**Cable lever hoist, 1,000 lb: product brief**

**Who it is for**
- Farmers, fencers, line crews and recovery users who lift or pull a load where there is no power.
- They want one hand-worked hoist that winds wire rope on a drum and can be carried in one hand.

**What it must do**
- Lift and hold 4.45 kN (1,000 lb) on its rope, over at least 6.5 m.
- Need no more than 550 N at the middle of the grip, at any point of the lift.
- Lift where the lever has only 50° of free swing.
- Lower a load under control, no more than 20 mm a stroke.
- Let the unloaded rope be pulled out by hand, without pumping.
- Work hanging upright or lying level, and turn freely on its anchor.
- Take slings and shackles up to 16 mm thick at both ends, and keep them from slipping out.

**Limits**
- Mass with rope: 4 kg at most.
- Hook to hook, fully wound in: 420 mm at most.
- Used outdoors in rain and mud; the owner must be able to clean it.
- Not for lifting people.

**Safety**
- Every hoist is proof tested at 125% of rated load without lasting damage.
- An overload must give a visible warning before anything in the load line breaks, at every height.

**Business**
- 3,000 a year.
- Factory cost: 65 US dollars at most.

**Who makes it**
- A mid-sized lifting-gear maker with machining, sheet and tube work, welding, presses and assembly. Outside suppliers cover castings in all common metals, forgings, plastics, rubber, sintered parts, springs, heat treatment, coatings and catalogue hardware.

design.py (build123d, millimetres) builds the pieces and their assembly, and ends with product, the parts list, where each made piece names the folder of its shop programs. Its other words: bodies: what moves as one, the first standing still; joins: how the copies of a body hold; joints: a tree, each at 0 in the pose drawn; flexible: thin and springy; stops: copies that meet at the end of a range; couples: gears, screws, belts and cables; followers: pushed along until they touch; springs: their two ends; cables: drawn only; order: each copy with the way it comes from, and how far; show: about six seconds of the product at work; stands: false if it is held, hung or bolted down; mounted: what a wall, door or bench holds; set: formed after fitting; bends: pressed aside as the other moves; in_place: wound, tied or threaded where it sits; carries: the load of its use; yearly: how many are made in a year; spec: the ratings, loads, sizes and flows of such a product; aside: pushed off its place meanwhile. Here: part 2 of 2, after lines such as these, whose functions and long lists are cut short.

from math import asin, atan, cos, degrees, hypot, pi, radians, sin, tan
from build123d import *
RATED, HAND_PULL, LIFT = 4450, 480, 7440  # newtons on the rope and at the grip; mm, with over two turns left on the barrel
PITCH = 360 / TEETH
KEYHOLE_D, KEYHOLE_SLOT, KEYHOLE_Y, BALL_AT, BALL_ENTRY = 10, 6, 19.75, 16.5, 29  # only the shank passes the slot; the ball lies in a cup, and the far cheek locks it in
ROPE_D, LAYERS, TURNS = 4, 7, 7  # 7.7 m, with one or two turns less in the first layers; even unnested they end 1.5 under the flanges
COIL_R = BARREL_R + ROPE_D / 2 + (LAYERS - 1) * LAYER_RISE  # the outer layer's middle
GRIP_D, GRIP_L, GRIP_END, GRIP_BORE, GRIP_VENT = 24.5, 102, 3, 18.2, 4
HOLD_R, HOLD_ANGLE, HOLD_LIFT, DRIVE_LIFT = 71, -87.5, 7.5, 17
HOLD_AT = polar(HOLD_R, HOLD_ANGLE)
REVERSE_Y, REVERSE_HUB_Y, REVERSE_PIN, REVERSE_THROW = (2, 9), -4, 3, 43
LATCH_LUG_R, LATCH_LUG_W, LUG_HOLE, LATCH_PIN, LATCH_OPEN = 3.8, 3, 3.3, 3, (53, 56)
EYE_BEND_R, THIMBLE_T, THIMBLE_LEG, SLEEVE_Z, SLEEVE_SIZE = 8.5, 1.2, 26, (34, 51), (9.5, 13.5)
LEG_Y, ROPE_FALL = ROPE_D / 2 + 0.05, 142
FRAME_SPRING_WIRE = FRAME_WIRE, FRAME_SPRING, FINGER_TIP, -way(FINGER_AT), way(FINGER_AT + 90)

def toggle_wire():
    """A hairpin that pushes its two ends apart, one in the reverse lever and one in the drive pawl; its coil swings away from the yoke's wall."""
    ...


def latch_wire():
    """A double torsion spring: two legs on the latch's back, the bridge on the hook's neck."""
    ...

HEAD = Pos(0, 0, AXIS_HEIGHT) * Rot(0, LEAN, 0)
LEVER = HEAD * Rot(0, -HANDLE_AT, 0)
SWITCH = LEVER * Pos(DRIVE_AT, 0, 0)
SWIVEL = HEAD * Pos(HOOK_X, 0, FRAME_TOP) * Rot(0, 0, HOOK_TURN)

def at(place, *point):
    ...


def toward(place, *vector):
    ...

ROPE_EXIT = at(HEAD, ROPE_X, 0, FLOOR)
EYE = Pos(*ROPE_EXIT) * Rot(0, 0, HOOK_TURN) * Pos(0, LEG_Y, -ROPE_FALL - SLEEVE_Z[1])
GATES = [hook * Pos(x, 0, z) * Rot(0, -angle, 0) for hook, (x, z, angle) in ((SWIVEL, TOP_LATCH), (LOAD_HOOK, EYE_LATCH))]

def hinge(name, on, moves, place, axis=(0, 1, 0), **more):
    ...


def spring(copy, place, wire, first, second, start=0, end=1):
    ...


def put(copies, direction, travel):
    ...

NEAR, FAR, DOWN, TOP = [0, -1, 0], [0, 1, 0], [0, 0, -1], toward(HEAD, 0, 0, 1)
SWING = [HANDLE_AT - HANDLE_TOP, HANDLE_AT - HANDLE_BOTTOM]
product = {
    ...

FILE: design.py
    "joins": [
        ["Bushing-1", "Frame-1", "press"], ["Bushing-2", "Frame-1", "press"], ["Drive rivet-1", "Frame-1", "press"], ["Drive rivet-2", "Frame-1", "press"],
        ["Spring anchor-1", "Frame-1", "stake"], ["Clip-1", "Holding shaft-1", "snap"], ["Clip-2", "Holding shaft-1", "snap"],
        # Spring pins are sold a tenth oversize and drawn as fitted
        ["Nut pin-1", "Top hook-1", "press"], ["Drum pin-1", "Drum-1", "press"], ["Drum pin-1", "Drum shaft-1", "press"],
        ["Lever pin-1", "Reverse lever-1", "press"], ["Lever pin-1", "Drive shaft-1", "press"],
        ["Handle bolt-1", "U-frame-1", "press"], ["Grip-1", "Handle-1", "press"], ["Rope shield-1", "Holding shaft-1", "clamp"],
        ["Wire rope-1", "Drum-1", "linked"], ["Ball terminal-1", "Wire rope-1", "crimp"], ["Sleeve-1", "Rope eye-1", "crimp"],
        ["Rope eye-1", "Thimble-1", "linked"], ["Thimble-1", "Eye hook-1", "linked"],  # the hook swings freely on the thimble
        ["Latch rivet-1", "Latch-1", "stake"], ["Latch rivet-2", "Latch-2", "stake"],
    ],

    "joints": [
        hinge("swivel", "frame", "top hook", SWIVEL, axis=(0, 0, 1)),
        # Turns are counted on the outer layer; on its shrinking coil the drum makes 44 for the whole lift
        hinge("drum", "frame", "drum", HEAD, range=[round(degrees(mm / COIL_R)) for mm in (ROPE_FALL - LIFT, ROPE_FALL - 0.3)], holds_by=["Holding pawl-1", "Drum-1"]),
        hinge("handle", "frame", "lever", HEAD, range=SWING, holds_by="hand"),
        hinge("reverse", "lever", "reverse", SWITCH, range=[0, REVERSE_THROW], holds_by=["Reverse lever-1", "U-frame-1"]),
        hinge("drive pawl", "lever", "drive pawl", SWITCH, range=[-DRIVE_LIFT, 0]),
        hinge("holding pawl", "frame", "holding pawl", HEAD * Pos(HOLD_AT[0], 0, HOLD_AT[1]), range=[-HOLD_LIFT, 0]),
        hinge("top latch", "top hook", "top latch", GATES[0], range=[-LATCH_OPEN[0], 0]),
        hinge("load latch", "load", "load latch", GATES[1], range=[-LATCH_OPEN[1], 0]),
        # The lift ends as the sleeve reaches the guide, which is no stop to pull against
        {"name": "rope", "type": "cord", "on": "frame", "moves": "load", "at": ROPE_EXIT, "axis": [0, 0, -1], "range": [-ROPE_FALL, LIFT - ROPE_FALL]},
    ],
    "stops": [
        *[{"joint": "handle", "at": end, "between": ["U-frame-1", "Frame-1"]} for end in SWING],
        *[{"joint": "reverse", "at": end, "between": ["Reverse lever-1", "U-frame-1"]} for end in (0, REVERSE_THROW)],
        {"joint": "drive pawl", "at": -DRIVE_LIFT, "between": ["Drive pawl-1", "U-frame-1"]},
        {"joint": "holding pawl", "at": -HOLD_LIFT, "between": ["Holding pawl-1", "Spring anchor-1"]},
        *[{"joint": joint, "at": end, "between": pair} for joint, pair, swing in (("top latch", ["Latch-1", "Top hook-1"], LATCH_OPEN[0]),
                                                                                  ("load latch", ["Latch-2", "Eye hook-1"], LATCH_OPEN[1])) for end in (-swing, 0)],
    ],
    "couples": [{"follows": "rope", "drive": "drum", "ratio": -radians(COIL_R), "drum": "Drum-1"}],
    # As set to lift. With the reverse lever thrown, the drive spring holds the drive pawl out, so that near the bottom of the swing its ear
    # catches the frame spring's finger. That pushes this pawl in and the holding pawl out, and lowers the load one tooth a stroke
    "followers": [{"joint": "holding pawl", "between": ["Holding pawl-1", "Drum-1"], "toward": 1},
                  {"joint": "drive pawl", "between": ["Drive pawl-1", "Drum-1"], "toward": 1}],
    "bends": [["Frame spring-1", "Drive pawl-1"]],
    "springs": [spring("Frame spring-1", HEAD, FRAME_SPRING_WIRE, "frame", "holding pawl", start=0.5),
                spring("Drive spring-1", SWITCH, toggle_wire(), "reverse", "drive pawl"),
                spring("Latch spring-1", GATES[0], latch_wire(), "top latch", "top hook", end=0.5),
                spring("Latch spring-2", GATES[1], latch_wire(), "load latch", "load", end=0.5)],
    "cables": [{"d": ROPE_D, "finish": "zinc steel", "through": [
        ["frame", at(HEAD, -COIL_R, 0, 0), toward(HEAD, -0.03, 0, -1)], ["frame", ROPE_EXIT, DOWN], ["load", at(EYE, 0, -LEG_Y, SLEEVE_Z[1]), DOWN]]}],
    "order": [
        {"put": ["Frame-1"]},
        put("Bushing-1", NEAR, 10), put("Bushing-2", FAR, 10), put("Rating plate-1", NEAR, 5), put("Drive rivet-1, Drive rivet-2", NEAR, 8),
        *[{"group": name, "steps": [{"put": [hook]}, put(f"Latch spring-{n}", toward(gate, 0, 0, -1), 25), put(f"Latch-{n}", toward(gate, -1, 0, -0.75), 25),
                                    put(f"Latch rivet-{n}", toward(gate, 0, 1, 0), 16)]}
          for n, name, hook, gate in ((1, "top hook", "Top hook-1", GATES[0]), (2, "eye hook", "Eye hook-1", GATES[1]))],
        {"put": ["@top hook"], "from": TOP, "travel": 40},
        put("Hook washer-1", toward(HEAD, 0, 0, -1), 22), put("Hook nut-1", toward(HEAD, 0, 0, -1), 20), put("Nut pin-1", toward(SWIVEL, 0, 1, 0), 18),
        {"group": "anchor", "steps": [{"put": ["Spring anchor-1"]}, put("Frame spring-1", FAR, 16)]},
        {"put": ["@anchor"], "from": NEAR, "travel": 14},
        put("Holding pawl-1", NEAR, 10),
        # The rope comes made up, with ball, eye and hook, and is renewed so, with the drum out: its ball is led through the guide and the frame,
        # out through the drum's entry, over the slot and back into its cup
        {"group": "drum", "steps": [{"put": ["Drum-1"]},
                                    {"put": ["Ball terminal-1"], "path": [[0, 9, 0], toward(HEAD, 0, 0, BALL_ENTRY - BALL_AT), [0, -25, 0], toward(HEAD, 0, 0, 25)]},
                                    put("Rope shield-1", NEAR, 35)]},
        {"put": ["@drum"], "from": toward(HEAD, 1, 0, 0), "travel": 90, "aside": {"Holding pawl-1": toward(HEAD, -7, 0, -4)}},
        put("Holding shaft-1", NEAR, 66), put("Clip-1, Clip-2", toward(HEAD, 1, 0, 0), 20),
        put("Rope guide-1", toward(HEAD, -1, 0, 0), 45), put("Guide nut-1", toward(HEAD, -1, 0, 0), 40), put("Guide bolt-1", toward(HEAD, 0, 0, -1), 40),
        {"group": "pawl", "steps": [{"put": ["Drive pawl-1"]}, put("Drive spring-1", NEAR, 10), put("Reverse lever-1", NEAR, 10)]},
        {"group": "lever", "steps": [{"put": ["U-frame-1"]}, put("Handle bolt-1", NEAR, 22), {"put": ["@pawl"], "from": toward(LEVER, -1, 0, -1), "travel": 60},
                                     put("Support roll-1", toward(LEVER, 0, 0, 1), 30), put("Drive shaft-1", NEAR, 72), put("Lever pin-1", toward(LEVER, 0, 0, 1), 30)]},
        {"put": ["@lever"], "from": toward(LEVER, 1, 0, 0), "travel": 80},
        put("Drum shaft-1", NEAR, 80), put("Drum pin-1", toward(HEAD, -1, 0, 0), 60),
        {"put": ["Wire rope-1"], "in_place": "wound"},
        {"group": "handle", "steps": [{"put": ["Handle-1"]}, put("Grip-1", toward(LEVER, 1, 0, 0), GRIP_L)]},
        {"put": ["@handle"], "from": FAR, "travel": 25}, put("Wave washer-1", FAR, 15), put("Wing nut-1", FAR, 15),
        # The made-up rope's lower end stands as a group of its own
        {"group": "rope end", "steps": [{"put": ["@eye hook"]}, {"put": ["Thimble-1"], "in_place": "opened"}, {"put": ["Rope eye-1"], "in_place": "threaded"},
                                        put("Sleeve-1", [0, 0, 1], 20)]},
        {"put": ["@rope end"], "from": DOWN, "travel": 30},
    ],
    "show": [*[step for n in (1, 2) for step in ({"move": {"handle": -4 * PITCH}, "seconds": 1}, {"move": {"handle": 0, "drum": 4 * PITCH * n}, "seconds": 1.3})],
             {"move": {"load latch": -LATCH_OPEN[1], "reverse": REVERSE_THROW}, "seconds": 0.7}, {"move": {"load latch": 0, "reverse": 0}, "seconds": 0.7}],
    "stands": False,
    "mounted": ["Top hook-1"],
    "carries": [{"on": ["Eye hook-1"], "newtons": RATED}],
    "spec": {"grams": 3290, "loads": [{"joint": "handle", "newtons": HAND_PULL}]},
}
